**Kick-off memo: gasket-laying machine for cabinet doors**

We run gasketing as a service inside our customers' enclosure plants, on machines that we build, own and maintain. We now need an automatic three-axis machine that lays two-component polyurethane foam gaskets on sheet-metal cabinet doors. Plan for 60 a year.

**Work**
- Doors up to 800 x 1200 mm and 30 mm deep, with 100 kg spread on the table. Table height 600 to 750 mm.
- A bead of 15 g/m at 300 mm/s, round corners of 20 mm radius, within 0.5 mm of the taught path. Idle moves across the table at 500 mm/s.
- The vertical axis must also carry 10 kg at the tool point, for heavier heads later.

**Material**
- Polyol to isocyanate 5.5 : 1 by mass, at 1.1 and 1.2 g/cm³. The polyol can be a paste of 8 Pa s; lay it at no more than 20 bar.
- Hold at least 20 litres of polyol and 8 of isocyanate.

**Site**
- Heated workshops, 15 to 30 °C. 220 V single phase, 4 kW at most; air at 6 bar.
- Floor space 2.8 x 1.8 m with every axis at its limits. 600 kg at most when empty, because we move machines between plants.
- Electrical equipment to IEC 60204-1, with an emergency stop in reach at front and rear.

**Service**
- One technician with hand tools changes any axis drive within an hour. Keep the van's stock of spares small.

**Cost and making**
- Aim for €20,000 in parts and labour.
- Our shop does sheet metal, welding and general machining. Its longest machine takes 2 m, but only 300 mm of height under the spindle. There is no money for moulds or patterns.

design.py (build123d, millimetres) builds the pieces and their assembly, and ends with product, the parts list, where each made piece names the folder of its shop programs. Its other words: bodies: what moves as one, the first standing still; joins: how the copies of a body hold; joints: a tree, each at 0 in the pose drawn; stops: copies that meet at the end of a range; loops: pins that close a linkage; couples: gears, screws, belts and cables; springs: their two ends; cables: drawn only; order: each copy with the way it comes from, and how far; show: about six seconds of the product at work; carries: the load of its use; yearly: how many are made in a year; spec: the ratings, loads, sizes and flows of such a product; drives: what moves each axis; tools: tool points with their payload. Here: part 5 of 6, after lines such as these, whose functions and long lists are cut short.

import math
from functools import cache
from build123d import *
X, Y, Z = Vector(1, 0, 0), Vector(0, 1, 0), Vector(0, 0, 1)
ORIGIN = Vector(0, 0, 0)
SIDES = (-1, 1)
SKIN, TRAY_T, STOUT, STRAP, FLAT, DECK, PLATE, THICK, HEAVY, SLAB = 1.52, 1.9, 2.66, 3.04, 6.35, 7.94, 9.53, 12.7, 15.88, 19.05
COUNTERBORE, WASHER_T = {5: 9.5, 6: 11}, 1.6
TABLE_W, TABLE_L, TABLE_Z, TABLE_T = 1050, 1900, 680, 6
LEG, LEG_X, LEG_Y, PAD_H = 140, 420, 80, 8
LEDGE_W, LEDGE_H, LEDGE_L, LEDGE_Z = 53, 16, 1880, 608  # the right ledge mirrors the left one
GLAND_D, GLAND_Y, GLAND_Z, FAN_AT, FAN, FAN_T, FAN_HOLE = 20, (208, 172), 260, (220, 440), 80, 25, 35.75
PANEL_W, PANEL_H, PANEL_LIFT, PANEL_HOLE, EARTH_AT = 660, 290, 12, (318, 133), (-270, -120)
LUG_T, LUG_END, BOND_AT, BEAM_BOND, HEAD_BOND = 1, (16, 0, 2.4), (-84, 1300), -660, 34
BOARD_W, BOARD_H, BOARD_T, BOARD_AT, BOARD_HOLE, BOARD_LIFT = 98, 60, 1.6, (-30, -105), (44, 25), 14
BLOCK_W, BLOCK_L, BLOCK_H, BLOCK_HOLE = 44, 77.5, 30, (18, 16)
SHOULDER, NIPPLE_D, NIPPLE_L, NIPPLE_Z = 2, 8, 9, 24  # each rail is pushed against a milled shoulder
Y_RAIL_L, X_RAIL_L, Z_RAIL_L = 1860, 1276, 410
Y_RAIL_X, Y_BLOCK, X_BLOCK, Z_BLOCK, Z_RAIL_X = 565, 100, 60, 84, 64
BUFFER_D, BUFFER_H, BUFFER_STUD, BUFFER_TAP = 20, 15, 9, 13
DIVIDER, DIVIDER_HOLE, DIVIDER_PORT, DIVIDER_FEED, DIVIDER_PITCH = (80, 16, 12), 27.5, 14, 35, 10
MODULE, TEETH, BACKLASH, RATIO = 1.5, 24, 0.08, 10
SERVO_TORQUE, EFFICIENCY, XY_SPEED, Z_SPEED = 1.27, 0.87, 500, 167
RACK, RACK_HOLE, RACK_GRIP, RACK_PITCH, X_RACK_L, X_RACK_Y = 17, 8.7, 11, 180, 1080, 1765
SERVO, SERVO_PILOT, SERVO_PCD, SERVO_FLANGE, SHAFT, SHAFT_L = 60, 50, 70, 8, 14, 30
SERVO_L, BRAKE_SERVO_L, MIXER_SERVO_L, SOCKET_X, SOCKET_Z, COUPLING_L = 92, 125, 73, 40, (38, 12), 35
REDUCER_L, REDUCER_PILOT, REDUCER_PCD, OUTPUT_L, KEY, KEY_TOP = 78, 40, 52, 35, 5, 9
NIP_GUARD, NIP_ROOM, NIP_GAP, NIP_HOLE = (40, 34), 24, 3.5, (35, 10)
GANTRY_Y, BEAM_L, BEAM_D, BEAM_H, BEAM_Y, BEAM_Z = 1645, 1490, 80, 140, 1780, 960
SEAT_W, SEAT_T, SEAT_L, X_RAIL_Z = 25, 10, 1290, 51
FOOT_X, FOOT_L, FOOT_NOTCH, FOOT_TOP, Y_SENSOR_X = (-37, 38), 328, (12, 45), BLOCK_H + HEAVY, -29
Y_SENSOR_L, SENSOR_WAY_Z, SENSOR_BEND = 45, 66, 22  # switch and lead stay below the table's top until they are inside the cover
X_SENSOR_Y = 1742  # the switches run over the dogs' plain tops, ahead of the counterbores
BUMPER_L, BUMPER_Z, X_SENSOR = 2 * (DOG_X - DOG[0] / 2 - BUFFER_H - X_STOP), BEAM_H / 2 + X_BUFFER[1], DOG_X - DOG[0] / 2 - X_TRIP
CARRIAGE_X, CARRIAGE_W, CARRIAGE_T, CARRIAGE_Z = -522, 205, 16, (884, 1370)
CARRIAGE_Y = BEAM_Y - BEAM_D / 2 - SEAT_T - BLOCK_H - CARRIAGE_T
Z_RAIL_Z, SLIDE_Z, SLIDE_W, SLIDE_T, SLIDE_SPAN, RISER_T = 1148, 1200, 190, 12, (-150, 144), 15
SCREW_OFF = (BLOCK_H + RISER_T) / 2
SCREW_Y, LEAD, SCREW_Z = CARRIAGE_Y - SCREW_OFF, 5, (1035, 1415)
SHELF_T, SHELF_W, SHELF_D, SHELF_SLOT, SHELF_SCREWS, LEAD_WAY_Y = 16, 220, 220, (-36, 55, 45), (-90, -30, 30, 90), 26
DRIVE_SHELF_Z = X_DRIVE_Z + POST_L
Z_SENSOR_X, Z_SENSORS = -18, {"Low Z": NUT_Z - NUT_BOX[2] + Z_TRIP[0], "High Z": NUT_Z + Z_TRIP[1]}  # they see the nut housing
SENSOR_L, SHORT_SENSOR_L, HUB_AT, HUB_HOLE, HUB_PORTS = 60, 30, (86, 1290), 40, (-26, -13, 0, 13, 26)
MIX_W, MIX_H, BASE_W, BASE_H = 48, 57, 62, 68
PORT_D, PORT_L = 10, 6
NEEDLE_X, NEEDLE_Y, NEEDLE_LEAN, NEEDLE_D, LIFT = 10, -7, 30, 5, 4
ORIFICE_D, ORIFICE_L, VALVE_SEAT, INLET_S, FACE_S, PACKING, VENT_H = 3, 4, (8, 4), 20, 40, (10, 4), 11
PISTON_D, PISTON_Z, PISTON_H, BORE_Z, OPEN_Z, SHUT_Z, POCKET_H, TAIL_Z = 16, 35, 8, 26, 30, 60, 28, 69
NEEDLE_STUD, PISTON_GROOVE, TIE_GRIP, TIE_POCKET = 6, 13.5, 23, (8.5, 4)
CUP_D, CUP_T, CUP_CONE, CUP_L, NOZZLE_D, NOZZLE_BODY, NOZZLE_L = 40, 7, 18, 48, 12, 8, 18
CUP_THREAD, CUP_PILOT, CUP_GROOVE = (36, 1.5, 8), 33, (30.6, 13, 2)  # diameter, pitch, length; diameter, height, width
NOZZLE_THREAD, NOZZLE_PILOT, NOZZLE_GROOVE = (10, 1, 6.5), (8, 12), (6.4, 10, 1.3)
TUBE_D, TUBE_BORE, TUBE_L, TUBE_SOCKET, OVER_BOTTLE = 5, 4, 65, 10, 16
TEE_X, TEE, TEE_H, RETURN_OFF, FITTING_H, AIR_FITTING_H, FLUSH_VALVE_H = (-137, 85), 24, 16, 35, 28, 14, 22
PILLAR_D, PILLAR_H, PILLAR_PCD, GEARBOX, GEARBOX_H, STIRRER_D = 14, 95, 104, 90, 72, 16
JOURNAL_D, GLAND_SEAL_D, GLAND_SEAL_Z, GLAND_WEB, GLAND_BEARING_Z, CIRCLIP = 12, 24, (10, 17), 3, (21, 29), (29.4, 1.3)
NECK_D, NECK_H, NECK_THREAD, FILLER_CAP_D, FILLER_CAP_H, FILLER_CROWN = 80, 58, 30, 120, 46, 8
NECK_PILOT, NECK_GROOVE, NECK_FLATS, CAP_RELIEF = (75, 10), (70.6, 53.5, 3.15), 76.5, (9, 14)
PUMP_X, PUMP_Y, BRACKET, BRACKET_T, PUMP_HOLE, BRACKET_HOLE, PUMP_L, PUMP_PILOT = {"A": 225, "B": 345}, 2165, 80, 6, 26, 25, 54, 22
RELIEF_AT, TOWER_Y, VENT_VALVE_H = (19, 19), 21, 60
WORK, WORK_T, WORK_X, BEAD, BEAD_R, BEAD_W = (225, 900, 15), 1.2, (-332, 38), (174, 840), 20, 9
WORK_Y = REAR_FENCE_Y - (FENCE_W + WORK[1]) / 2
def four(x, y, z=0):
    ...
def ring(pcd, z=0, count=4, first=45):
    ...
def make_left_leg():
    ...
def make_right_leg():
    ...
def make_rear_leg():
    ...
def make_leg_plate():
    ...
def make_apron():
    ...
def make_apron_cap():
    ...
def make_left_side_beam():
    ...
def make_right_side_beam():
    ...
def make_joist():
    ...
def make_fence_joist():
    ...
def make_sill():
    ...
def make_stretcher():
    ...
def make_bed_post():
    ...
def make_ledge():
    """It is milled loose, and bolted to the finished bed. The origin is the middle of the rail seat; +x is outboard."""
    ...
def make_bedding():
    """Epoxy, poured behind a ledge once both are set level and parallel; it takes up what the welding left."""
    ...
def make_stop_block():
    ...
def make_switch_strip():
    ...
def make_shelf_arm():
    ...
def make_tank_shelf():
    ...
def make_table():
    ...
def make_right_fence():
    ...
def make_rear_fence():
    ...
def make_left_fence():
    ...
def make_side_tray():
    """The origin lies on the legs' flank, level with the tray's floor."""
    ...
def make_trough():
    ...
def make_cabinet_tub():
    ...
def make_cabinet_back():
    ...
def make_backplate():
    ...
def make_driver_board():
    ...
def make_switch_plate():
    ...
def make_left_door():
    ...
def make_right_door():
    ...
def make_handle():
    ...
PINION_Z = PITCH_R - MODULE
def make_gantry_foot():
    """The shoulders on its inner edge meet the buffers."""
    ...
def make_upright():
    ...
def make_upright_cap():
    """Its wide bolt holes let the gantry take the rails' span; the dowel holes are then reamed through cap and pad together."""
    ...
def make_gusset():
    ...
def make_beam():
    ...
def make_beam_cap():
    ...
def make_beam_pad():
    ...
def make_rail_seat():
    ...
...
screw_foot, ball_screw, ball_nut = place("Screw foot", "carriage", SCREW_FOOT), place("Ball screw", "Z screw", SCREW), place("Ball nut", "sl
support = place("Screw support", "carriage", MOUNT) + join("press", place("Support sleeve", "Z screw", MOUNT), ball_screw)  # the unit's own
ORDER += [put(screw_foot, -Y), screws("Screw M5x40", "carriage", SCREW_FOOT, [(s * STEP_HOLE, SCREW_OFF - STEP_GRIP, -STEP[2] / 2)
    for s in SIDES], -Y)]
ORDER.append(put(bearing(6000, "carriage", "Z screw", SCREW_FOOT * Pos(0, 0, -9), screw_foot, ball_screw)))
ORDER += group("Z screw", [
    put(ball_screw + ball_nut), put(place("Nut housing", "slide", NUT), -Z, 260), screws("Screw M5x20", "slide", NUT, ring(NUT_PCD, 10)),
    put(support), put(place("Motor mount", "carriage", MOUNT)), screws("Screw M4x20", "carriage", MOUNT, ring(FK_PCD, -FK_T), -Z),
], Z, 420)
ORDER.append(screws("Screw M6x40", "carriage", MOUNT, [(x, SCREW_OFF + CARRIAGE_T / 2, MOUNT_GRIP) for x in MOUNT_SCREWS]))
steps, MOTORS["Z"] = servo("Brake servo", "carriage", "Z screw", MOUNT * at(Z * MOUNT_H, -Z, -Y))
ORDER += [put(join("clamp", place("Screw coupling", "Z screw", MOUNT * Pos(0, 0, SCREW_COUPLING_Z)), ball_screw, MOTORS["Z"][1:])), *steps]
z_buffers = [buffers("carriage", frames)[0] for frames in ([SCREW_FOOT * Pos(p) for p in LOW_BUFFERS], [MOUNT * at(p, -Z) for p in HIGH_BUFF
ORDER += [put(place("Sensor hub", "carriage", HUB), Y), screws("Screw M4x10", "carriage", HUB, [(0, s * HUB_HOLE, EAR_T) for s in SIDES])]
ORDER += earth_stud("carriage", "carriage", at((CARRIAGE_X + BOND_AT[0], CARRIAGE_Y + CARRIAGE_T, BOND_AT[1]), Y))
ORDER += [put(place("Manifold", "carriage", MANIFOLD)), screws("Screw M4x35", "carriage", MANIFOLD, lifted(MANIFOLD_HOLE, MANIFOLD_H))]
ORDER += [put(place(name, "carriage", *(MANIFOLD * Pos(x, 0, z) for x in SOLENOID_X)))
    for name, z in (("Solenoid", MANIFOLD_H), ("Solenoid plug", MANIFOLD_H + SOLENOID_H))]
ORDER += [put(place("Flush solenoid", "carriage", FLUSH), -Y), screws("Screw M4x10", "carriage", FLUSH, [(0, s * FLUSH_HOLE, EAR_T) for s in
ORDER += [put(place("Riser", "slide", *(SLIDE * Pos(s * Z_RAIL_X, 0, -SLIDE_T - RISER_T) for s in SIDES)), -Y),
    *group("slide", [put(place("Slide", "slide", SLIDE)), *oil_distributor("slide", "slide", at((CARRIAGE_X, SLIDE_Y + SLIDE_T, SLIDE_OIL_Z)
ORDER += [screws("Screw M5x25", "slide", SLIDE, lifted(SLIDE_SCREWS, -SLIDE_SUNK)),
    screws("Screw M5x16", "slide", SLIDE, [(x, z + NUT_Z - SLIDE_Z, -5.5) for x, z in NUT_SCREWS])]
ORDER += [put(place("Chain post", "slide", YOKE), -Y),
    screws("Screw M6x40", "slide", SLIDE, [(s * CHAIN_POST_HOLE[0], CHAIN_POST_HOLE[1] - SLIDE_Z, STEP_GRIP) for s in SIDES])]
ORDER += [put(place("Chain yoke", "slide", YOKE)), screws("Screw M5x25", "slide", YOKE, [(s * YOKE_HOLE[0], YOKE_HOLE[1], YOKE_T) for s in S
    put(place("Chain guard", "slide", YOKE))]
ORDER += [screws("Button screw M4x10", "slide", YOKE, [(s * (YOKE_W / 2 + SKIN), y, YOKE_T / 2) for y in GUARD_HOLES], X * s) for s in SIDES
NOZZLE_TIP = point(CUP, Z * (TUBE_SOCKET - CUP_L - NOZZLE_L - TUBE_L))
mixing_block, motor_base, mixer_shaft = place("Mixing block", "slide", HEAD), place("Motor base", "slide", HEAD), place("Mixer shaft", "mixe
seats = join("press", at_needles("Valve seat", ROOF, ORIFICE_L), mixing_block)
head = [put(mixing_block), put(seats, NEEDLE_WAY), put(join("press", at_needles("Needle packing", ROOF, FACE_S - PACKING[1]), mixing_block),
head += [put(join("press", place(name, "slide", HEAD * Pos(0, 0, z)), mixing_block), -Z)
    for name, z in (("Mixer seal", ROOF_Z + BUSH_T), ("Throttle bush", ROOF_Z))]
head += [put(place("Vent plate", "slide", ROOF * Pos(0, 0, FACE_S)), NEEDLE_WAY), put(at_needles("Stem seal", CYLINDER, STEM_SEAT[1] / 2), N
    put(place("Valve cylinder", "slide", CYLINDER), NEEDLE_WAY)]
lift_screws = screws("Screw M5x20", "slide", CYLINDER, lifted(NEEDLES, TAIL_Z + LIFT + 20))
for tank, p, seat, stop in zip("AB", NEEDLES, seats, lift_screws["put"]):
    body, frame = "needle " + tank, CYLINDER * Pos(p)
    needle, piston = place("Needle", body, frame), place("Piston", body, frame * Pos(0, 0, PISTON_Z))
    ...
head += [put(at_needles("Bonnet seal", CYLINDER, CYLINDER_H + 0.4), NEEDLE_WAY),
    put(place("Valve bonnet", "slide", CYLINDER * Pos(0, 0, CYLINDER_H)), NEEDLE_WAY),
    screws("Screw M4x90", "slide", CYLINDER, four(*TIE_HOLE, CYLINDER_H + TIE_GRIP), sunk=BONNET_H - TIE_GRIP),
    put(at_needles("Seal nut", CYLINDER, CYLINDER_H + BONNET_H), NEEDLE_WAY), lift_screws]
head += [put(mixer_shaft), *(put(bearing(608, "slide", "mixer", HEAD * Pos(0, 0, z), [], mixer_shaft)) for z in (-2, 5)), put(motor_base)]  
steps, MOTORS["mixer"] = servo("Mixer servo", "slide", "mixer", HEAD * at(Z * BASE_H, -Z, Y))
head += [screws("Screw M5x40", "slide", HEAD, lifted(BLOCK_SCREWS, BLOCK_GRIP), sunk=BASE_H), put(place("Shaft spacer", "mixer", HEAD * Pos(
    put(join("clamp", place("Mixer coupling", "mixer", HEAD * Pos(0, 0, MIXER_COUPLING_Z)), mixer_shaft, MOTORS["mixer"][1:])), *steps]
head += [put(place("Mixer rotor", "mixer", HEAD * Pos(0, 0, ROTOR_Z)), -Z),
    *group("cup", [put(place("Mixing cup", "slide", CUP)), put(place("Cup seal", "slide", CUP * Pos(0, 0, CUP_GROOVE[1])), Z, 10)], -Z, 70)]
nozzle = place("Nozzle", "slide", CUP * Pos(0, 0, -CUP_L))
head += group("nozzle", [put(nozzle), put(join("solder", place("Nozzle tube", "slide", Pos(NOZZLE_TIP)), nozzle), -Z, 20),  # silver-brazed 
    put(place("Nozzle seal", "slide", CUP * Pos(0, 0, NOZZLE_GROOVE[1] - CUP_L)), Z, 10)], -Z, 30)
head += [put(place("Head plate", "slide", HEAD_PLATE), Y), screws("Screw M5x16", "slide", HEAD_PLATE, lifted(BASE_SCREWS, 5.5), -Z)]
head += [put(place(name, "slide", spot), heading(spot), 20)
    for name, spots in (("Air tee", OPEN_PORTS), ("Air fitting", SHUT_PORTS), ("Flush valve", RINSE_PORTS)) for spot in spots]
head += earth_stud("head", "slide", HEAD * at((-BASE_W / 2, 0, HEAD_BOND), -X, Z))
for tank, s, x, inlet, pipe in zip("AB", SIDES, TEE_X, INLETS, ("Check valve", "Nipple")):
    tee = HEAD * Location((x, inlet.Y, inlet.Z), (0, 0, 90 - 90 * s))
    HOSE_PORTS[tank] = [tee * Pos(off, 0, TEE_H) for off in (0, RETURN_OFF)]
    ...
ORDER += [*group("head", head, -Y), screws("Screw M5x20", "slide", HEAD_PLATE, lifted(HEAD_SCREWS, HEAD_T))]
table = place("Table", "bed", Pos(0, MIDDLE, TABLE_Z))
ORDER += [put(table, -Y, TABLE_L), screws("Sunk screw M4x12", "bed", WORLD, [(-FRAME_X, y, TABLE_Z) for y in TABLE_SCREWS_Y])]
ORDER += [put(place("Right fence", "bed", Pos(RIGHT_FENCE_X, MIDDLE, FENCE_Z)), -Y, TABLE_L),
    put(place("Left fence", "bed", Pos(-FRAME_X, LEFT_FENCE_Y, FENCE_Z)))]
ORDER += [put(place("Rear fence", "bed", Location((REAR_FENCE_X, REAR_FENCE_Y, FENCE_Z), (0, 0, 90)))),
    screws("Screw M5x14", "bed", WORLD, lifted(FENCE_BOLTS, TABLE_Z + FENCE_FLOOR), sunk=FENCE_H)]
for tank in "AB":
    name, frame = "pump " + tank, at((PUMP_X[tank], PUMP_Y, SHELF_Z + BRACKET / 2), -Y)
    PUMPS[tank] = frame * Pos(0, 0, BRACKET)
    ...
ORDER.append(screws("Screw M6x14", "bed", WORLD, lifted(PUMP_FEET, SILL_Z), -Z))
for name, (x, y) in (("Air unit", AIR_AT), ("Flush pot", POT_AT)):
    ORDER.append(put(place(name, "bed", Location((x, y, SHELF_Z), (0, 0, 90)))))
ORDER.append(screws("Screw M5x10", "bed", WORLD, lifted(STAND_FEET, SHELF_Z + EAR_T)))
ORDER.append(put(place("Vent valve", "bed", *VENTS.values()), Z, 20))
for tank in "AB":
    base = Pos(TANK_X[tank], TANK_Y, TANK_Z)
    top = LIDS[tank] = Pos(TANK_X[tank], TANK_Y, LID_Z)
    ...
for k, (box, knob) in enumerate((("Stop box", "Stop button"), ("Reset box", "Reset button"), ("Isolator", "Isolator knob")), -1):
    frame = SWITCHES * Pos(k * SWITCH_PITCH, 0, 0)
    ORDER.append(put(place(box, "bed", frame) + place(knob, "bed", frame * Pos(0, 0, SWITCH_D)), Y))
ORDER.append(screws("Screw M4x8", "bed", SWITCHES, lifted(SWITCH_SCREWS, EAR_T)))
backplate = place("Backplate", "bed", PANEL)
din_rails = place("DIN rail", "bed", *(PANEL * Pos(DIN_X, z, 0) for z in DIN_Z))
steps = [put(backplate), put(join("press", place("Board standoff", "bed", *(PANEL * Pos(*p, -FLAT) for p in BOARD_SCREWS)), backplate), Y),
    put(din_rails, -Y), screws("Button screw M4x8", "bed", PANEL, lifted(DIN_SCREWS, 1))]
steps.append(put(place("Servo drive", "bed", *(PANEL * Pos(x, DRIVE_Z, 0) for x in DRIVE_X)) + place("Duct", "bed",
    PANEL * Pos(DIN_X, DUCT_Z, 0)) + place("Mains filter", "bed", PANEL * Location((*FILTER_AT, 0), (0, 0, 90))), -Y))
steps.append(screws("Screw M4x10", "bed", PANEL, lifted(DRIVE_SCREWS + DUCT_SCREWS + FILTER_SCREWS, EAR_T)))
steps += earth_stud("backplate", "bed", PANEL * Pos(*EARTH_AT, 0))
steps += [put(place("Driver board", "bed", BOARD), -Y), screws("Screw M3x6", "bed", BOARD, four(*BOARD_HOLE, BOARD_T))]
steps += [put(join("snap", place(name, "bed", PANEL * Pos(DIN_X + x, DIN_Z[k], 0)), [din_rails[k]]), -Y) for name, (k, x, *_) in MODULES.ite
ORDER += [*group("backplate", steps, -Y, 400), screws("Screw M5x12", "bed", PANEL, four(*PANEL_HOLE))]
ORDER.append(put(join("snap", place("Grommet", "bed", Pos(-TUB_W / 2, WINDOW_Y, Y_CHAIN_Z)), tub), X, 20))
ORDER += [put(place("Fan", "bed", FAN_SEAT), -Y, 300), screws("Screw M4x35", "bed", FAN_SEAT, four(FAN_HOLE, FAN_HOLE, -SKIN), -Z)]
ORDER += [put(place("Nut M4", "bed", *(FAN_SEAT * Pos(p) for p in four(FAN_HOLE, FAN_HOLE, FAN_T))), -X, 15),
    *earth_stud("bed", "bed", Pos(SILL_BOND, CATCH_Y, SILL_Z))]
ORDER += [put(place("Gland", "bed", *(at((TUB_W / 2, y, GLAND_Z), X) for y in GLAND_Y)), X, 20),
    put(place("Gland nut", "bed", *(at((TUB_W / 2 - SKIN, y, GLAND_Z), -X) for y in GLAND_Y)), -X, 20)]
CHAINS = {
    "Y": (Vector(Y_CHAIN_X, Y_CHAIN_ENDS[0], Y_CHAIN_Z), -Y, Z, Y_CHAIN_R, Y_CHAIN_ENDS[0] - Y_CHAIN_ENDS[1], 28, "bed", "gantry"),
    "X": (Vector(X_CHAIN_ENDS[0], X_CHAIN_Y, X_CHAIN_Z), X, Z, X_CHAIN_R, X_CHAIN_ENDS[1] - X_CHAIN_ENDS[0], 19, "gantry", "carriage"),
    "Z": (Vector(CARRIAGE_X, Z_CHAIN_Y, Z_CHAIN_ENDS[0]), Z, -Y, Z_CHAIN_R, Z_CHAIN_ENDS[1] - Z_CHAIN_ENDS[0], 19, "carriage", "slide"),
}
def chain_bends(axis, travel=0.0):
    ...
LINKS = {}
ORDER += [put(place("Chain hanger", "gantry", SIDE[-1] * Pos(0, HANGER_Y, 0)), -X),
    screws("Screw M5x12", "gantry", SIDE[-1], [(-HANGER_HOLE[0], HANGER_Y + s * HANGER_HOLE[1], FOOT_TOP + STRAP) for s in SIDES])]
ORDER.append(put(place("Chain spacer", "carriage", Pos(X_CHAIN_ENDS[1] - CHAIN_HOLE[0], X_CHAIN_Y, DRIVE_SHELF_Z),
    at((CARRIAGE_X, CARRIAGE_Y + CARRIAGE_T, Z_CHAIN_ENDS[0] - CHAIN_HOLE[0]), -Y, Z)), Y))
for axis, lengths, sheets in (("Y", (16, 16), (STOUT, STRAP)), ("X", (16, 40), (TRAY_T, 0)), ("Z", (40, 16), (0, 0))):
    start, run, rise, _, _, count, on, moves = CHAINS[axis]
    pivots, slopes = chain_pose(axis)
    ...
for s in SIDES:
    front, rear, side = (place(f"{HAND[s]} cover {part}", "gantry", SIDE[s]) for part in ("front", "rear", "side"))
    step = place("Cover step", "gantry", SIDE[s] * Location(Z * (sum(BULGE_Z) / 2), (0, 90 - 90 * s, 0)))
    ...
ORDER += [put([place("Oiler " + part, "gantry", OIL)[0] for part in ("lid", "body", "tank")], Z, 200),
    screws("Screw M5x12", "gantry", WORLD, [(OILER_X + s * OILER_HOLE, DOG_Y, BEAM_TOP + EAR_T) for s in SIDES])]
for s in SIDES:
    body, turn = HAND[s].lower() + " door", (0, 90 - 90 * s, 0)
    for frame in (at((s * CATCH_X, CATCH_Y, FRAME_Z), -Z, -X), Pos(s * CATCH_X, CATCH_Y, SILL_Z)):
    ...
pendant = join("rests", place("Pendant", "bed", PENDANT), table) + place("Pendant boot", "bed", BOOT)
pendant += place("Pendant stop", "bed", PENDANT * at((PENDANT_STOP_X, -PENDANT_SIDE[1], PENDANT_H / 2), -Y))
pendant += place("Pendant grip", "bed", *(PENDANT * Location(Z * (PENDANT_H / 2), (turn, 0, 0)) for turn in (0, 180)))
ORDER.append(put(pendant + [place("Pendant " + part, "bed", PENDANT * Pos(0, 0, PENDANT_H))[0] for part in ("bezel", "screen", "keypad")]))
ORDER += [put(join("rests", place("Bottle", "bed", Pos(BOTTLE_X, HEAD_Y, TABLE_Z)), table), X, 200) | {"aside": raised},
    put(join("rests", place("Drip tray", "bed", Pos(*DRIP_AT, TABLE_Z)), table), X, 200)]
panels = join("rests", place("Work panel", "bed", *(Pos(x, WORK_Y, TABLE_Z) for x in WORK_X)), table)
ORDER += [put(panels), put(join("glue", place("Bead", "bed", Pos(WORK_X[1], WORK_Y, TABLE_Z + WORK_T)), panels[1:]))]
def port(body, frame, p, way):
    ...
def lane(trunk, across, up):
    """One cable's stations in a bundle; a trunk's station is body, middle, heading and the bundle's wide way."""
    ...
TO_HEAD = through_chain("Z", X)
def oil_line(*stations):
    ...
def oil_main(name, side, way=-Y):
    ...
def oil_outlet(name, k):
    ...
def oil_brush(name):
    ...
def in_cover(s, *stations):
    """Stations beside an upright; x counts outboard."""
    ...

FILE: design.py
oil_line(oil_main("carriage", -1, Y), *lane(TO_HEAD, 22, -8), port(*DIVIDERS["slide"], (-DIVIDER_FEED, 10, -60), Z),
    port(*DIVIDERS["slide"], (-DIVIDER_FEED, 2 * DIVIDER_PORT, -8), Z), oil_main("slide", -1))
NIPPLE_OFF = (BLOCK_L + NIPPLE_L) / 2
for s in SIDES:
    for e in SIDES:
        oil_line(oil_outlet(HAND[s], e * s), *in_cover(s, (18, e * 24, 90, 0, 0, -1), (19, e * 24, NIPPLE_Z + 15, 0, 0, -1), (9, e * 35, NIPPLE_Z, -1, e, 0),
            (0, e * (Y_BLOCK - BLOCK_L / 2 - NIPPLE_L), NIPPLE_Z, 0, e, 0)))
    oil_line(oil_outlet(HAND[s], 2), *in_cover(s, (25, s * 60, 115, 0.3, s, -1), (46, s * 100, 38, 0, 0, -1), (36, s * 78, PINION_Z, -0.5, -s, 0)),
        oil_brush(HAND[s]))
    for k, z, way in ((2, 1, []), (1, -1, [((30, -15, 24), (1, 0, -1)), ((37, -11, 0), (0, 0, -1)), ((38, -4, -45), (0, 0, -1))])):
        oil_line(oil_outlet("slide", -s * k), *(port("slide", NUT, (s * p[0], *p[1:]), (s * w[0], *w[1:])) for p, w in way),
            *(("slide", (CARRIAGE_X + s * x, CARRIAGE_Y - NIPPLE_Z, SLIDE_Z + z * (Z_BLOCK - NIPPLE_OFF)), X * s) for x in (50 - 4 * z, Z_RAIL_X - NIPPLE_D / 2)))
oil_line(oil_outlet("slide", 0), port("slide", NUT, (0, DIVIDER[2] / 2 - SCREW_OFF, 10), -Z))
for k, x, rail in ((2, -7.5, 1), (1, -2.5, -1), (0, 2.5, -1), (-1, 7.5, 1)):
    y, z = BLOCK_H - NIPPLE_Z, BEAM_Z + rail * X_RAIL_Z + NIPPLE_D / 2
    oil_line(oil_outlet("carriage", k), *(port("carriage", CARRIAGE_BACK, p, -Z)
        for p in ((x, y, DRIVE_SHELF_Z + SHELF_T), (x, y, z + 26), (math.copysign(X_BLOCK - NIPPLE_OFF, x), y, z))))
oil_line(oil_outlet("carriage", -2), *(port("carriage", CARRIAGE_BACK, p, way) for p, way in (
    ((32, 30, 1142), (0.5, 1, 0)), ((44, 55, 1115), -Z), ((70, 83, 1064), -Z))), oil_brush("X"))



def show():
    x, y = (sorted(middle - parked + s * size / 2 for s in SIDES) for middle, parked, size in zip((WORK_X[1], WORK_Y), NOZZLE_TIP, BEAD))
    down = TABLE_Z + WORK_T + 12 - NOZZLE_TIP.Z
    corners = [(x[0], y[0] + BEAD_R), (x[0] + BEAD_R, y[0]), (x[1] - BEAD_R, y[0]), (x[1], y[0] + BEAD_R), (x[1], y[1] - BEAD_R),
        (x[1] - BEAD_R, y[1]), (x[0] + BEAD_R, y[1]), (x[0], y[1] - BEAD_R)]
    path = [((0, 0, OVER_BOTTLE), 0), ((90, -40, OVER_BOTTLE), 0), ((*corners[-1], -60), 0), ((*corners[-1], down), 0), *(((*p, down), LIFT)
        for p in corners), ((*corners[-1], -30), 0)]
    steps, here = [], ORIGIN
    for target, lift in path:
        leg = Vector(target) - here
        count = math.ceil(10 * max(leg.length / XY_SPEED, abs(leg.Z) / Z_SPEED))
        for k in range(1, count + 1):
            move = dict(zip("XYZ", here + leg * (k / count)))
            for axis in CHAINS:
                move |= {body: bend - drawn for (body, _), bend, drawn in zip(LINKS[axis], chain_bends(axis, move[axis]), chain_bends(axis))}
            n = len(steps) + 1
            steps.append({"move": move | {"valve A": lift, "valve B": lift, "mixer": 170 * n, "pump A": 98 * n, "pump B": 69 * n, "stirrer": 32 * n},
                "seconds": 0.1, "steady": True})
        here = Vector(target)
    return steps

# ---------------------------------------------------------------- the product

def copies(piece, shape):
    return [spot * shape for spot in PLACES[piece]]


def made(material, finish, *names):
    return {name: {"folder": name.lower().replace(" ", "_"), "material": material, "finish": finish, **PLANNED.get(name, {})} for name in names}


def unit(name, parts, **more):
    """The pieces of one bought unit, each with its material, finish, grams and threads."""
    return {piece: {"bought": name, "material": material, "finish": finish, "grams": grams, **({"threads": sum(rest, [])} if rest else {}), **more}
        for piece, (material, finish, grams, *rest) in parts.items()}


def threads(male, d, pitch, points, reach):
    return [{"male": male, "d": d, "pitch": pitch, "from": Vector(p), "to": Vector(p) + reach} for p in points]


def drive(joint, by, rated, speed, peak=3, **more):
    return {"joint": joint, "by": by, "rated": round(rated, 2), "peak": round(peak * rated, 2), "speed": speed, **more}


STEEL, SHEET, ALLOY, INOX, HARD, BRASS = "mild steel S235", "steel DC01", "aluminium 6061-T6", "stainless steel 304", "bearing steel 100Cr6", "brass C360"
WHITE, BLUE, NAVY, BLACK, GREY, BRIGHT = "#dcdedc paint", "#3b82d6 paint", "#24558f paint", "black plastic", "light grey plastic", "stainless steel"
PORT_STUD, PORT_SOCKET = threads(True, PORT_D, 1, [ORIGIN], Z * -PORT_L), threads(False, PORT_D, 1, [Z * TEE_H], Z * -(PORT_L + 1))
GAUGE_PORT = threads(False, PORT_D, 1, [Z * PUMP_L, (*RELIEF_AT, PUMP_L)], Z * -(PORT_L + 1))
AIR_STUD = threads(True, 5, 0.8, [ORIGIN], Z * -4)
PLANNED = {
    "Needle": {"threads": threads(True, 3, 0.5, [Z * (PISTON_Z + 1.5)], Z * (NEEDLE_STUD - 1.5))},
        "Piston": {"threads": threads(False, 3, 0.5, [ORIGIN], Z * (NEEDLE_STUD + 2))},
    "Gantry foot": {"threads": threads(False, 8, 1, [X * Y_SENSOR_X], Z * HEAVY)},
    "Drive shelf": {"threads": threads(False, 8, 1, [(s * X_SENSOR, X_SENSOR_Y - CARRIAGE_Y - CARRIAGE_T) for s in SIDES], Z * SHELF_T)},
    "Carriage plate": {"threads": threads(False, 8, 1, [(Z_SENSOR_X, z - BEAM_Z) for z in Z_SENSORS.values()], Z * -CARRIAGE_T)},
    "Mixer shaft": {"threads": threads(True, 6, 1, [Z * (ROTOR_Z - 2)], Z * -8)}, "Mixer rotor": {"threads": threads(False, 6, 1, [ORIGIN], Z * -13)},
    "Nozzle": {"threads": threads(True, *NOZZLE_THREAD[:2], [Z * 2], Z * (NOZZLE_THREAD[2] - 2))},
    "Mixing cup": {"threads": threads(False, *NOZZLE_THREAD[:2], [Z * -CUP_L], Z * NOZZLE_THREAD[2])
        + threads(True, *CUP_THREAD[:2], [Z * 2.5], Z * (CUP_THREAD[2] - 2.5))},
    "Mixing block": {"threads": threads(False, *CUP_THREAD[:2], [Z * -MIX_H], Z * CUP_THREAD[2])},
    "Filler neck": {"threads": threads(True, NECK_D, 2, [Z * (NECK_H - NECK_PILOT[1])], Z * (NECK_PILOT[1] - NECK_THREAD))},
    "Filler cap": {"threads": threads(False, NECK_D, 2, [Z * -NECK_THREAD], Z * (NECK_THREAD - CAP_RELIEF[1]))},
}
GEARED, GEARED_PEAK = SERVO_TORQUE * RATIO * EFFICIENCY, 2  # the drives' current limit keeps the peak within the reducer's 24 N m

if __name__ == "__main__":
    assembly = Compound(children=[
        *copies("Left leg", make_left_leg()),  # Left leg
        *copies("Rear leg", make_rear_leg()),  # Rear leg
        *copies("Right leg", make_right_leg()),  # Right leg
        *copies("Leg plate", make_leg_plate()),  # Leg plate
        *copies("Sill", make_sill()),  # Sill
        *copies("Apron", make_apron()),  # Apron
        *copies("Apron cap", make_apron_cap()),  # Apron cap
        *copies("Stop block", make_stop_block()),  # Stop block
        *copies("Cabinet tub", make_cabinet_tub()),  # Cabinet tub
        *copies("Cabinet back", make_cabinet_back()),  # Cabinet back
        *copies("Panel standoff", make_ring(5, 7.1, PANEL_LIFT)),  # Panel standoff
        *copies("Stretcher", make_stretcher()),  # Stretcher
        *copies("Left side beam", make_left_side_beam()),  # Left side beam
        *copies("Bed post", make_bed_post()),  # Bed post
        *copies("Ledge", make_ledge()),  # Ledge
        *copies("Bedding", make_bedding()),  # Bedding
        *copies("Right side beam", make_right_side_beam()),  # Right side beam
        *copies("Joist", make_joist()),  # Joist
        *copies("Fence joist", make_fence_joist()),  # Fence joist
        *copies("Switch plate", make_switch_plate()),  # Switch plate
        *copies("Shelf arm", make_shelf_arm()),  # Shelf arm
        *copies("Tank shelf", make_tank_shelf()),  # Tank shelf
        *copies("Levelling foot", make_levelling_foot()),  # Levelling foot
        *copies("Side tray", make_side_tray()),  # Side tray
        *copies("Trough", make_trough()),  # Trough
        *copies("Y rail", make_rail(Y_RAIL_L)),  # Y rail
        *copies("Guide block", make_guide_block()),  # Guide block
        *copies("Buffer", make_buffer()),  # Buffer
        *copies("Y rack", make_rack(LEDGE_L)),  # Y rack
        *copies("Switch strip", make_switch_strip()),  # Switch strip
        *copies("Gantry foot", make_gantry_foot()),  # Gantry foot
        *copies("Upright", make_upright()),  # Upright
        *copies("Upright cap", make_upright_cap()),  # Upright cap
        *copies("Gusset", make_gusset()),  # Gusset
        *copies("Sensor", make_sensor(SENSOR_L)),  # Sensor
        *copies("Y sensor", make_sensor(Y_SENSOR_L)),  # Y sensor
        *copies("Short sensor", make_sensor(SHORT_SENSOR_L)),  # Short sensor
        *copies("Sensor nut", make_nut(8, 13, 4)),  # Sensor nut
        *copies("Beam", make_beam()),  # Beam
        *copies("Beam pad", make_beam_pad()),  # Beam pad
        *copies("Tray arm", make_tray_arm()),  # Tray arm
        *copies("Beam cap", make_beam_cap()),  # Beam cap
        *copies("Rail seat", make_rail_seat()),  # Rail seat
        *copies("Rack seat", make_rack_seat()),  # Rack seat
        *copies("Beam tray", make_beam_tray()),  # Beam tray
        *copies("Dowel 6x24", make_dowel(6, 24)),  # Dowel 6x24
        *copies("Swing plate", make_swing_plate()),  # Swing plate
        *copies("Reducer", make_reducer()),  # Reducer
        *copies("Reducer output", make_reducer_output()),  # Reducer output
        *copies("Reducer input", make_reducer_input()),  # Reducer input
        *copies("Servo", make_servo(SERVO_L)),  # Servo
        *copies("Servo rotor", make_servo_rotor()),  # Servo rotor
        *copies("Dowel 6x40", make_dowel(6, 40)),  # Dowel 6x40
        *copies("Mesh spring", make_mesh_spring()),  # Mesh spring
        *copies("Pinion", make_pinion()),  # Pinion
        *copies("Pinion guard", make_pinion_guard()),  # Pinion guard
        *copies("Oil brush", make_oil_brush()),  # Oil brush
        *copies("Drive post", make_drive_post()),  # Drive post
        *copies("Washer M8", make_ring(8.4, 16, WASHER_T)),  # Washer M8
        *copies("Spring post", make_spring_post()),  # Spring post
        *copies("Lock washer", make_ring(5.3, 10, LUG_T)),  # Lock washer
        *copies("Earth lug", make_earth_lug()),  # Earth lug
        *copies("X rail", make_rail(X_RAIL_L)),  # X rail
        *copies("X rack", make_rack(X_RACK_L)),  # X rack
        *copies("Switch dog", make_switch_dog()),  # Switch dog
        *copies("Carriage plate", make_carriage_plate()),  # Carriage plate
        *copies("Bumper bar", make_bumper_bar()),  # Bumper bar
        *copies("Drive shelf", make_drive_shelf()),  # Drive shelf
        *copies("Z rail", make_rail(Z_RAIL_L)),  # Z rail
        *copies("Screw foot", make_screw_foot()),  # Screw foot
        *copies("Ball screw", make_ball_screw()),  # Ball screw
        *copies("Ball nut", make_ball_nut()),  # Ball nut
        *copies("Screw support", make_screw_support()),  # Screw support
        *copies("Support sleeve", make_support_sleeve()),  # Support sleeve
        *copies("Bearing 6000 outer", make_ring(15.2, 26, 8)),  # Bearing 6000 outer
        *copies("Bearing 6000 inner", make_ring(10, 15.1, 8)),  # Bearing 6000 inner
        *copies("Nut housing", make_nut_housing()),  # Nut housing
        *copies("Motor mount", make_motor_mount()),  # Motor mount
        *copies("Brake servo", make_servo(BRAKE_SERVO_L)),  # Brake servo
        *copies("Brake servo rotor", make_servo_rotor()),  # Brake servo rotor
        *copies("Screw coupling", make_coupling(10)),  # Screw coupling
        *copies("Sensor hub", make_sensor_hub()),  # Sensor hub
        *copies("Manifold", make_manifold()),  # Manifold
        *copies("Solenoid", make_solenoid()),  # Solenoid
        *copies("Solenoid plug", make_solenoid_plug()),  # Solenoid plug
        *copies("Flush solenoid", make_flush_solenoid()),  # Flush solenoid
        *copies("Riser", make_riser()),  # Riser
        *copies("Slide", make_slide()),  # Slide
        *copies("Chain post", make_chain_post()),  # Chain post
        *copies("Chain yoke", make_chain_yoke()),  # Chain yoke
        *copies("Chain guard", make_chain_guard()),  # Chain guard
        *copies("Mixing block", make_mixing_block()),  # Mixing block
        *copies("Motor base", make_motor_base()),  # Motor base
        *copies("Mixer shaft", make_mixer_shaft()),  # Mixer shaft
        *copies("Valve cylinder", make_valve_cylinder()),  # Valve cylinder
        *copies("Valve seat", make_valve_seat()),  # Valve seat
        *copies("Needle packing", make_pressure_seal(NEEDLE_D, *PACKING)),  # Needle packing
        *copies("Vent plate", make_vent_plate()),  # Vent plate
        *copies("Mixer seal", make_pressure_seal(8, 16, 7)),  # Mixer seal
        *copies("Throttle bush", make_throttle_bush()),  # Throttle bush
        *copies("Bearing 608 outer", make_ring(12.6, 22, 7)),  # Bearing 608 outer
        *copies("Bearing 608 inner", make_ring(8, 12.5, 7)),  # Bearing 608 inner
        *copies("Mixer servo", make_servo(MIXER_SERVO_L)),  # Mixer servo
        *copies("Mixer servo rotor", make_servo_rotor()),  # Mixer servo rotor
        *copies("Shaft spacer", make_shaft_spacer()),  # Shaft spacer
        *copies("Mixer coupling", make_coupling(8)),  # Mixer coupling
        *copies("Stem seal", make_o_ring(5, 1.5)),  # Stem seal
        *copies("Needle", make_needle()),  # Needle
        *copies("Piston", make_piston()),  # Piston
        *copies("Valve spring", make_valve_spring()),  # Valve spring
        *copies("Piston seal", make_o_ring(13, 1.5)),  # Piston seal
        *copies("Bonnet seal", make_o_ring(16.5, 1)),  # Bonnet seal
        *copies("Valve bonnet", make_valve_bonnet()),  # Valve bonnet
        *copies("Seal nut", make_nut(5, 8, 4)),  # Seal nut
        *copies("Mixer rotor", make_mixer_rotor()),  # Mixer rotor
        *copies("Cup seal", make_o_ring(30, 1.5)),  # Cup seal
        *copies("Mixing cup", make_mixing_cup()),  # Mixing cup
        *copies("Nozzle", make_nozzle()),  # Nozzle
        *copies("Nozzle tube", make_nozzle_tube()),  # Nozzle tube
        *copies("Nozzle seal", make_o_ring(6, 1)),  # Nozzle seal
        *copies("Head plate", make_head_plate()),  # Head plate
        *copies("Air fitting", make_air_fitting(AIR_FITTING_H)),  # Air fitting
        *copies("Air tee", make_air_tee()),  # Air tee
        *copies("Flush valve", make_air_fitting(FLUSH_VALVE_H)),  # Flush valve
        *copies("Check valve", make_check_valve()),  # Check valve
        *copies("Tee", make_tee()),  # Tee
        *copies("Return valve", make_return_valve()),  # Return valve
        *copies("Hose fitting A", make_hose_fitting()),  # Hose fitting A
        *copies("Nipple", make_nipple()),  # Nipple
        *copies("Hose fitting B", make_hose_fitting()),  # Hose fitting B
        *copies("Table", make_table()),  # Table
        *copies("Right fence", make_right_fence()),  # Right fence
        *copies("Left fence", make_left_fence()),  # Left fence
        *copies("Rear fence", make_rear_fence()),  # Rear fence
        *copies("Pump A", make_pump()),  # Pump A
        *copies("Pump shaft A", make_pump_shaft()),  # Pump shaft A
        *copies("Pump coupling", make_coupling(12)),  # Pump coupling
        *copies("Pressure sensor", make_pressure_sensor()),  # Pressure sensor
        *copies("Pump relief", make_relief_valve()),  # Pump relief
        *copies("Pump bracket", make_pump_bracket()),  # Pump bracket
        *copies("Pump B", make_pump()),  # Pump B
        *copies("Pump shaft B", make_pump_shaft()),  # Pump shaft B
        *copies("Air unit", make_air_unit()),  # Air unit
        *copies("Vent valve", make_vent_valve()),  # Vent valve
        *copies("Flush pot", make_flush_pot()),  # Flush pot
        *copies("Shell A", make_shell_a()),  # Shell A
        *copies("Bottom A", make_bottom_a()),  # Bottom A
        *copies("Tank outlet", make_tank_outlet()),  # Tank outlet
        *copies("Flange A", make_flange_a()),  # Flange A
        *copies("Tank leg", make_tank_leg()),  # Tank leg
        *copies("Strainer", make_strainer()),  # Strainer
        *copies("Gasket A", make_gasket_a()),  # Gasket A
        *copies("Lid A", make_lid_a()),  # Lid A
        *copies("Stirrer gland", make_stirrer_gland()),  # Stirrer gland
        *copies("Stirrer shaft", make_stirrer_shaft()),  # Stirrer shaft
        *copies("Gearmotor", make_gearmotor()),  # Gearmotor
        *copies("Gearmotor shaft", make_gearmotor_shaft()),  # Gearmotor shaft
        *copies("Pillar", make_pillar()),  # Pillar

        *copies("Stirrer seal", make_lip_seal(STIRRER_D, GLAND_SEAL_D)),  # Stirrer seal
        *copies("Bearing 6001 outer", make_ring(17.2, 28, 8)),  # Bearing 6001 outer
        *copies("Bearing 6001 inner", make_ring(12, 17.1, 8)),  # Bearing 6001 inner
        *copies("Circlip", make_circlip()),  # Circlip
        *copies("Paddle", make_paddle()),  # Paddle
        *copies("Stirrer coupling", make_coupling(JOURNAL_D)),  # Stirrer coupling
        *copies("Stirrer plate", make_stirrer_plate()),  # Stirrer plate
        *copies("Filler spout", make_filler_spout()),  # Filler spout
        *copies("Gauge", make_gauge()),  # Gauge
        *copies("Tank regulator", make_tank_regulator()),  # Tank regulator
        *copies("Relief valve", make_relief_valve()),  # Relief valve
        *copies("Lid fitting", make_hose_fitting()),  # Lid fitting
        *copies("Wide fitting", make_hose_fitting(19, 7)),  # Wide fitting
        *copies("Level switch", make_level_switch()),  # Level switch
        *copies("Shell B", make_shell_b()),  # Shell B
        *copies("Bottom B", make_bottom_b()),  # Bottom B
        *copies("Flange B", make_flange_b()),  # Flange B
        *copies("Gasket B", make_gasket_b()),  # Gasket B
        *copies("Lid B", make_lid_b()),  # Lid B
        *copies("Filler neck", make_filler_neck()),  # Filler neck
        *copies("Filler seal", make_o_ring(70, 2.5)),  # Filler seal
        *copies("Filler cap", make_filler_cap()),  # Filler cap
        *copies("Stop box", make_switch_box(SIDES)),  # Stop box
        *copies("Stop button", make_stop_button()),  # Stop button
        *copies("Reset box", make_switch_box([-1])),  # Reset box
        *copies("Reset button", make_reset_button()),  # Reset button
        *copies("Isolator", make_switch_box(SIDES)),  # Isolator
        *copies("Isolator knob", make_isolator_knob()),  # Isolator knob
        *copies("Backplate", make_backplate()),  # Backplate
        *copies("DIN rail", make_din_rail()),  # DIN rail
        *copies("Board standoff", make_ring(3, 4.2, BOARD_LIFT)),  # Board standoff
        *copies("Servo drive", make_servo_drive()),  # Servo drive
        *copies("Duct", make_duct()),  # Duct
        *copies("Mains filter", make_mains_filter()),  # Mains filter
        *copies("Driver board", make_driver_board()),  # Driver board
        *copies("Controller", make_module("Controller")),  # Controller
        *copies("Power supply", make_module("Power supply")),  # Power supply
        *copies("Safety relay", make_module("Safety relay")),  # Safety relay
        *copies("Contactor", make_module("Contactor")),  # Contactor
        *copies("Terminal strip", make_module("Terminal strip")),  # Terminal strip
        *copies("Fuses", make_module("Fuses")),  # Fuses
        *copies("Stirrer relay", make_module("Stirrer relay")),  # Stirrer relay
        *copies("Breaker", make_module("Breaker")),  # Breaker
        *copies("Grommet", make_grommet()),  # Grommet
        *copies("Fan", make_fan()),  # Fan
        *copies("Nut M4", make_lock_nut(4, 7, 3.2, 5)),  # Nut M4
        *copies("Gland", make_gland()),  # Gland
        *copies("Gland nut", make_nut(GLAND_D, 26, 5)),  # Gland nut
        *copies("Chain hanger", make_chain_hanger()),  # Chain hanger
        *copies("Chain spacer", make_chain_spacer()),  # Chain spacer
        *copies("Chain anchor", make_chain_end(-1)),  # Chain anchor
        *copies("Chain link", make_chain_link()),  # Chain link
        *copies("Chain end", make_chain_end(1)),  # Chain end
        *copies("Chain pivot", make_chain_pivot()),  # Chain pivot
        *copies("Nut M5", make_lock_nut(5, 8, 4.7, 6.2)),  # Nut M5
        *copies("Left cover front", make_left_cover_front()),  # Left cover front
        *copies("Left cover rear", make_left_cover_rear()),  # Left cover rear
        *copies("Left cover side", make_left_cover_side()),  # Left cover side
        *copies("Cover step", make_cover_step()),  # Cover step
        *copies("Right cover front", make_right_cover_front()),  # Right cover front
        *copies("Right cover rear", make_right_cover_rear()),  # Right cover rear
        *copies("Right cover side", make_right_cover_side()),  # Right cover side
        *copies("Oiler lid", make_oiler_lid()),  # Oiler lid
        *copies("Oiler body", make_oiler_body()),  # Oiler body
        *copies("Oiler tank", make_oiler_tank()),  # Oiler tank
        *copies("Oil distributor", make_oil_distributor()),  # Oil distributor
        *copies("Catch", make_catch()),  # Catch
        *copies("Left door", make_left_door()),  # Left door
        *copies("Hinge frame leaf", make_hinge_frame_leaf()),  # Hinge frame leaf
        *copies("Hinge door leaf", make_hinge_door_leaf()),  # Hinge door leaf
        *copies("Right door", make_right_door()),  # Right door
        *copies("Handle", make_handle()),  # Handle
        *copies("Pendant", make_pendant()),  # Pendant
        *copies("Pendant boot", make_pendant_boot()),  # Pendant boot
        *copies("Pendant stop", make_pendant_stop()),  # Pendant stop
        *copies("Pendant grip", make_pendant_grip()),  # Pendant grip
        *copies("Pendant bezel", make_pendant_bezel()),  # Pendant bezel
        *copies("Pendant screen", make_pendant_screen()),  # Pendant screen
        *copies("Pendant keypad", make_pendant_keypad()),  # Pendant keypad
        *copies("Bottle", make_bottle()),  # Bottle
        *copies("Drip tray", make_drip_tray()),  # Drip tray
        *copies("Work panel", make_work_panel()),  # Work panel
        *copies("Bead", make_bead()),  # Bead
        *copies("Button screw M5x10", make_screw("Button screw M5x10")),  # Button screw M5x10
        *copies("Screw M5x16", make_screw("Screw M5x16")),  # Screw M5x16
        *copies("Screw M5x20", make_screw("Screw M5x20")),  # Screw M5x20
        *copies("Screw M5x12", make_screw("Screw M5x12")),  # Screw M5x12
        *copies("Screw M8x25", make_screw("Screw M8x25")),  # Screw M8x25
        *copies("Set screw M4x5", make_screw("Set screw M4x5")),  # Set screw M4x5
        *copies("Screw M4x16", make_screw("Screw M4x16")),  # Screw M4x16
        *copies("Button screw M8x25", make_screw("Button screw M8x25")),  # Button screw M8x25
        *copies("Screw M8x20", make_screw("Screw M8x20")),  # Screw M8x20
        *copies("Screw M5x25", make_screw("Screw M5x25")),  # Screw M5x25
        *copies("Screw M6x25", make_screw("Screw M6x25")),  # Screw M6x25
        *copies("Screw M5x40", make_screw("Screw M5x40")),  # Screw M5x40
        *copies("Screw M4x20", make_screw("Screw M4x20")),  # Screw M4x20
        *copies("Screw M6x40", make_screw("Screw M6x40")),  # Screw M6x40
        *copies("Screw M6x50", make_screw("Screw M6x50")),  # Screw M6x50
        *copies("Screw M4x10", make_screw("Screw M4x10")),  # Screw M4x10
        *copies("Screw M4x35", make_screw("Screw M4x35")),  # Screw M4x35
        *copies("Button screw M4x10", make_screw("Button screw M4x10")),  # Button screw M4x10
        *copies("Screw M4x90", make_screw("Screw M4x90")),  # Screw M4x90
        *copies("Sunk screw M4x12", make_screw("Sunk screw M4x12")),  # Sunk screw M4x12
        *copies("Screw M5x14", make_screw("Screw M5x14")),  # Screw M5x14
        *copies("Screw M6x60", make_screw("Screw M6x60")),  # Screw M6x60
        *copies("Screw M6x14", make_screw("Screw M6x14")),  # Screw M6x14
        *copies("Screw M5x10", make_screw("Screw M5x10")),  # Screw M5x10
        *copies("Screw M8x16", make_screw("Screw M8x16")),  # Screw M8x16
        *copies("Screw M6x90", make_screw("Screw M6x90")),  # Screw M6x90
        *copies("Screw M4x8", make_screw("Screw M4x8")),  # Screw M4x8
        *copies("Button screw M4x8", make_screw("Button screw M4x8")),  # Button screw M4x8
        *copies("Screw M3x6", make_screw("Screw M3x6")),  # Screw M3x6
        *copies("Sunk screw M5x16", make_screw("Sunk screw M5x16")),  # Sunk screw M5x16
        *copies("Sunk screw M5x40", make_screw("Sunk screw M5x40")),  # Sunk screw M5x40
        *copies("Sunk screw M5x12", make_screw("Sunk screw M5x12")),  # Sunk screw M5x12
    ])

product = {
    "name": "Automatic sealing strip dispensing machine",
    "yearly": 60,
    "pieces": {
        **made(STEEL, WHITE, "Left leg", "Right leg", "Rear leg", "Leg plate", "Apron", "Apron cap", "Left side beam", "Right side beam", "Joist",
            "Fence joist", "Sill",
               "Stretcher", "Bed post", "Ledge", "Shelf arm", "Tank shelf", "Switch plate", "Gantry foot", "Upright", "Upright cap", "Gusset", "Beam",
                   "Beam cap",
               "Beam pad", "Rail seat", "Rack seat", "Stop block", "Tray arm", "Pump bracket"),
        **made(SHEET, WHITE, "Cabinet tub", "Cabinet back", "Beam tray"),
        **made(SHEET, "dark grey paint", "Side tray", "Trough"),
        **made(SHEET, BLUE, "Left cover front", "Left cover rear", "Left cover side", "Right cover front", "Right cover rear", "Right cover side",
            "Cover step"),
        **made(SHEET, NAVY, "Left door", "Right door"),
        **made(ALLOY, "aluminium", "Swing plate", "Pinion guard", "Filler cap", "Carriage plate", "Drive shelf", "Chain spacer", "Motor mount",
            "Screw foot",
               "Nut housing", "Riser", "Slide", "Chain post", "Chain yoke", "Head plate", "Mixing block", "Motor base", "Vent plate", "Bumper bar"),
        **made("aluminium 6063-T6", "aluminium", "Right fence", "Rear fence", "Left fence"),
        **made(INOX, "stainless steel", "Handle", "Chain guard", "Needle", "Piston", "Shaft spacer", "Mixer rotor", "Mixing cup", "Nozzle",
            "Nozzle tube", "Shell A",
               "Shell B", "Bottom A", "Bottom B", "Flange A", "Flange B", "Lid A", "Lid B", "Tank outlet", "Tank leg", "Filler neck", "Pillar",
                   "Stirrer plate",
               "Stirrer gland", "Stirrer shaft", "Paddle", "Filler spout"),
        **made(STEEL, "zinc steel", "Switch dog", "Switch strip", "Chain hanger", "Drive post", "Spring post"),
        **made("rubber FKM", "black rubber", "Gasket A", "Gasket B"),
        **made("acetal (POM)", "white plastic", "Valve seat"),
        **made("PTFE", "white plastic", "Throttle bush"),
        **made("spring steel", "blackened steel", "Mesh spring", "Valve spring"),
        **made("phenolic laminate", "#e8760c plastic", "Table"),
        **made("aluminium 5052-H32", "aluminium", "Backplate"),
        **made("stainless steel 420", "stainless steel", "Mixer shaft"),
        **made("FR4", "green plastic", "Driver board"),
        **made("alloy steel 42CrMo4", "blackened steel", "Pinion"),
        **made(ALLOY, "#8c1428 anodised aluminium", "Valve cylinder"),
        **made(ALLOY, "black anodised aluminium", "Valve bonnet"),
        **{name: {"bought": f"{STANDARDS[name.split(' M')[0]]} {name.split()[-1]}",
            **({} if name.startswith("S") and "Sunk" not in name else {"finish": "zinc steel"})}
            for name in PLACES if name.split(" M")[0] in STANDARDS},
        **{name: {"bought": standard} for name, standard in (
            ("Nut M4", "ISO10511 M4"), ("Nut M5", "ISO7040 M5"), ("Washer M8", "ISO7089 M8"), ("Sensor nut", "ISO4035 M8x1"),
                ("Dowel 6x24", "ISO2338 6x24"), ("Dowel 6x40", "ISO2338 6x40"),
            ("Panel standoff", "STANDOFF M5x12"), ("Board standoff", "STANDOFF M3x14"))},
        **{name: {"bought": "ORING " + size, "material": "rubber FKM"}
            for name, size in (("Stem seal", "5x1.5"), ("Piston seal", "13x1.5"), ("Bonnet seal", "16.5x1"), ("Cup seal", "30x1.5"),
                ("Nozzle seal", "6x1"), ("Filler seal", "70x2.5"))},
        **{f"Bearing {size} {part}": {"bought": f"BEARING {size}"} for size in (608, 6000, 6001) for part in ("inner", "outer")},
        **unit("shaft lip seal 16 x 24 x 7, 10 bar", {"Stirrer seal": ("rubber FKM", "black rubber", 3)}),
        **unit("spring-energised PTFE rotary seal 8 x 16 x 7, filled groove, 40 bar, 2 m/s", {"Mixer seal": ("PTFE", "dark grey plastic", 2.3)}),
        **unit("spring-energised PTFE rod packing 5 x 10 x 4, 100 bar", {"Needle packing": ("PTFE", "white plastic", 0.5)}),
        **unit("circlip DIN 472 28 x 1.2", {"Circlip": ("spring steel", "blackened steel", 1.8)}, flexible=True),
        **unit("epoxy resin for chocking, pourable", {"Bedding": ("resin", GREY, 90)}),
        **unit("cable gland M20x1.5, 6 to 12 mm", {"Gland": ("PA6", GREY, 10, threads(True, GLAND_D, 1.5, [ORIGIN], Z * -8))}),
        **unit("sealing lock nut M5", {"Seal nut": (STEEL, "zinc steel", 1, threads(False, 5, 0.8, [ORIGIN], Z * 4))}),
        **unit("gland lock nut M20x1.5", {"Gland nut": ("PA6", GREY, 2, threads(False, GLAND_D, 1.5, [ORIGIN], Z * 5))}),
        **unit("levelling foot M16", {"Levelling foot": (STEEL, "zinc steel", 420, threads(True, 16, 2, [Z * PAD_H], Z * 45))}),
        **{axis + " rail": {"bought": f"linear guide rail HGR20 x {length}", "material": HARD, "finish": "#55575a steel",
            "grams": round(2.21 * length)} for axis, length in zip("YXZ", (Y_RAIL_L, X_RAIL_L, Z_RAIL_L))},
        **unit("linear guide block HGH20CA, recirculating balls, with swivel oil nipple",
            {"Guide block": (HARD, "steel", 300, threads(False, 5, 0.8, four(*BLOCK_HOLE, BLOCK_H), Z * -7))}),
        **unit("urethane buffer 20 x 15 on a steel plate with M8 stud",
            {"Buffer": ("TPU", "black rubber", 14, threads(True, 8, 1.25, [ORIGIN], Z * -BUFFER_STUD))}),
        **{axis + " rack": {"bought": f"hardened rack module 1.5, 17 x 17 x {length}", "material": "steel C45", "finish": finish,
            "grams": 2 * length} for axis, length, finish in (("Y", LEDGE_L, "#77787a steel"), ("X", X_RACK_L, "blackened steel"))},
        **unit("AC servo motor 220 V 400 W 1.27 N m, 17-bit encoder",
            {"Servo": (ALLOY, "black paint", 950), "Servo rotor": ("steel C45", "steel", 250)}),
        **unit("AC servo motor 220 V 400 W 1.27 N m, 17-bit encoder, with holding brake", {"Brake servo": (ALLOY, "black paint", 1400),
            "Brake servo rotor": ("steel C45", "steel", 280)}),
        **unit("AC servo motor 220 V 200 W 0.64 N m, 17-bit encoder",
            {"Mixer servo": (ALLOY, "aluminium", 620), "Mixer servo rotor": ("steel C45", "steel", 200)}),
        **unit("planetary reducer PLE60 10:1 with clamp coupling for the motor shaft", {
            "Reducer": (ALLOY, "aluminium", 650, threads(False, 5, 0.8, ring(REDUCER_PCD), Z * -12),
                threads(False, 5, 0.8, ring(SERVO_PCD, -REDUCER_L), Z * 12)),
            "Reducer output": ("alloy steel 42CrMo4", "steel", 220), "Reducer input": ("alloy steel 42CrMo4", "steel", 130)}),
        **{name + " coupling": {"bought": f"{kind} clamp coupling D30 L35, 12.5 N m, bores 14 and {bore}", "material": ALLOY, "finish": "aluminium",
            "grams": 55} for name, kind, bore in (
            ("Screw", "jaw", 10), ("Mixer", "jaw", 8), ("Pump", "jaw", 12), ("Stirrer", "rigid", 12))},
        **unit(f"ball screw SFU1605 x {SCREW_Z[1] - SCREW_Z[0]} with nut", {"Ball screw": (HARD, "steel", 620), "Ball nut": (HARD, "steel", 220)}),
        **unit("FK12 bearing unit, paired angular-contact bearings and lock nut", {"Screw support": ("steel C45", "blackened steel", 190),
            "Support sleeve": (HARD, "steel", 70)}),
        **unit("cable drag chain 25 x 57", {"Chain link": ("PA6", BLACK, 40), "Chain pivot": ("acetal (POM)", "#d6d24a plastic", 1.4),
            "Chain anchor": ("PA6", BLACK, 40), "Chain end": ("PA6", BLACK, 40)}),
        **unit("butt hinge 50 x 50", {"Hinge frame leaf": ("zinc", "black paint", 45), "Hinge door leaf": ("zinc", "black paint", 40)}),
        **unit("magnetic door catch 20 N", {"Catch": ("ABS", "white plastic", 20)}),
        **unit("inductive proximity sensor M8 24 V, 2 mm on all metals",
            {"Sensor": (BRASS, "chrome", 25, threads(True, 8, 1, [ORIGIN], Z * SENSOR_L))}),
        **unit("inductive proximity sensor M8 x 45, fully threaded, 24 V, 2 mm on all metals",
            {"Y sensor": (BRASS, "chrome", 19, threads(True, 8, 1, [ORIGIN], Z * Y_SENSOR_L))}),
        **unit("inductive proximity sensor M8 x 30 24 V, 2 mm on all metals",
            {"Short sensor": (BRASS, "chrome", 13, threads(True, 8, 1, [ORIGIN], Z * SHORT_SENSOR_L))}),
        **unit("sensor junction box, 4 ports", {"Sensor hub": ("PA6", BLACK, 85)}),
        **unit("servo drive 220 V 400 W, 2.8 A, 9 A peak, with quick-stop and STO inputs", {"Servo drive": ("PC-ABS V0", "dark grey plastic", 850)}),
        **unit("DIN rail 35 x 7.5 x 260", {"DIN rail": ("galvanised steel DX51D", "zinc steel", 90)}),
        **{piece: {"bought": name, "material": "PC-ABS V0", "finish": finish, "grams": grams} for piece, name, finish, grams in (
            ("Controller", "motion controller with PLC, 8 axes, 24 V 10 W", "dark grey plastic", 480),
                ("Power supply", "power supply 220 V to 24 V 5 A, fused and short-circuit proof", GREY, 600),
            ("Safety relay", "safety relay 24 V, two channels, monitored reset, instant and delayed contacts", "yellow plastic", 330),
            ("Contactor", "contactor 32 A, 24 V coil, with mirror contact", GREY, 390),
            ("Terminal strip", "terminal block strip 4 mm2 with earth terminals and a 4 A fuse terminal", GREY, 110),
            ("Fuses", "eight bridged fuse terminals with neutral, 6.3 A slow", GREY, 170),
            ("Stirrer relay", "motor starter with overload and short-circuit trip, 24 V coil", GREY, 180),
                ("Breaker", "residual-current circuit breaker 2-pole C25, 30 mA type F", "white plastic", 220))},
        **unit("earth ring lug M5, 2.5 to 4 mm2", {"Earth lug": ("copper", "tin", 2)}),
        **unit("toothed lock washer DIN 6798 M5", {"Lock washer": ("spring steel", "zinc steel", 0.4)}),
        **unit("edge grommet 90 x 64", {"Grommet": ("rubber EPDM", "black rubber", 8)}),
        **unit("slotted wiring duct 25 x 40", {"Duct": ("PVC", "grey plastic", 70)}),
        **unit("mains filter 250 V 30 A", {"Mains filter": (SHEET, "zinc steel", 260)}),
        **unit("fan 80 x 25, 24 V 2 W", {"Fan": ("PBT-GF30", BLACK, 80)}),
        **unit("emergency stop button in enclosure, 2 NC", {"Stop box": ("PC V0", "yellow plastic", 150),
            "Stop button": ("PC V0", "red plastic", 20)}),
        **unit("reset button in enclosure, 1 NO", {"Reset box": ("PC V0", GREY, 150), "Reset button": ("PC V0", "blue plastic", 8)}),
        **unit("isolator switch in enclosure, 2-pole 32 A", {"Isolator": ("PC V0", GREY, 220), "Isolator knob": ("PC V0", "red plastic", 20)}),
        **unit("teach pendant 24 V 3 W with emergency stop button, 2 NC", {
            "Pendant": ("ABS", "#8d929c plastic", 380), "Pendant bezel": ("ABS", BLACK, 5), "Pendant screen": ("acrylic", "white plastic", 40),
            "Pendant keypad": ("silicone", "#a9bfd4 plastic", 20), "Pendant boot": ("PVC", BLACK, 5), "Pendant stop": ("PC V0", "red plastic", 2),
            "Pendant grip": ("TPE", "#2b3140 plastic", 3)}),
        **unit("electric oil lubricator 24 V 10 W, 0.5 l", {"Oiler lid": ("ABS", "#e08a12 plastic", 250), "Oiler body": ("ABS", BLACK, 900),
            "Oiler tank": ("PA6", "#77797d plastic", 150)}),
        **unit("metering oil distributor, 5 outlets", {"Oil distributor": (BRASS, "brass", 120)}),
        **unit("oil brush M6 for 4 mm tube", {"Oil brush": (BRASS, "brass", 7, threads(True, 6, 1, [ORIGIN], Z * (NIP_ROOM - NIP_GUARD[0])))}),
        **unit("2/2 solenoid valve for solvents, stainless and PTFE, 24 V 4.8 W", {"Flush solenoid": (INOX, "#4a4448 paint", 130)}),
        **unit("solenoid valve manifold, 3 stations, 24 V 4.8 W", {"Manifold": (ALLOY, "aluminium", 260), "Solenoid": ("PA6", BLACK, 90),
            "Solenoid plug": ("PA6", "#cfcac0 plastic", 15)}),
        **unit("in-line check valve M10x1, 40 bar",
            {"Check valve": (INOX, BRIGHT, 140, PORT_STUD, threads(True, PORT_D, 1, [Z * (-TEE_X[0] - (MIX_W + TEE) / 2)], Z * PORT_L))}),
        **unit("long nipple M10x1", {"Nipple": (INOX, BRIGHT, 50, PORT_STUD, threads(True, PORT_D, 1, [Z * (TEE_X[1] - (MIX_W + TEE) / 2)],
            Z * PORT_L))}),
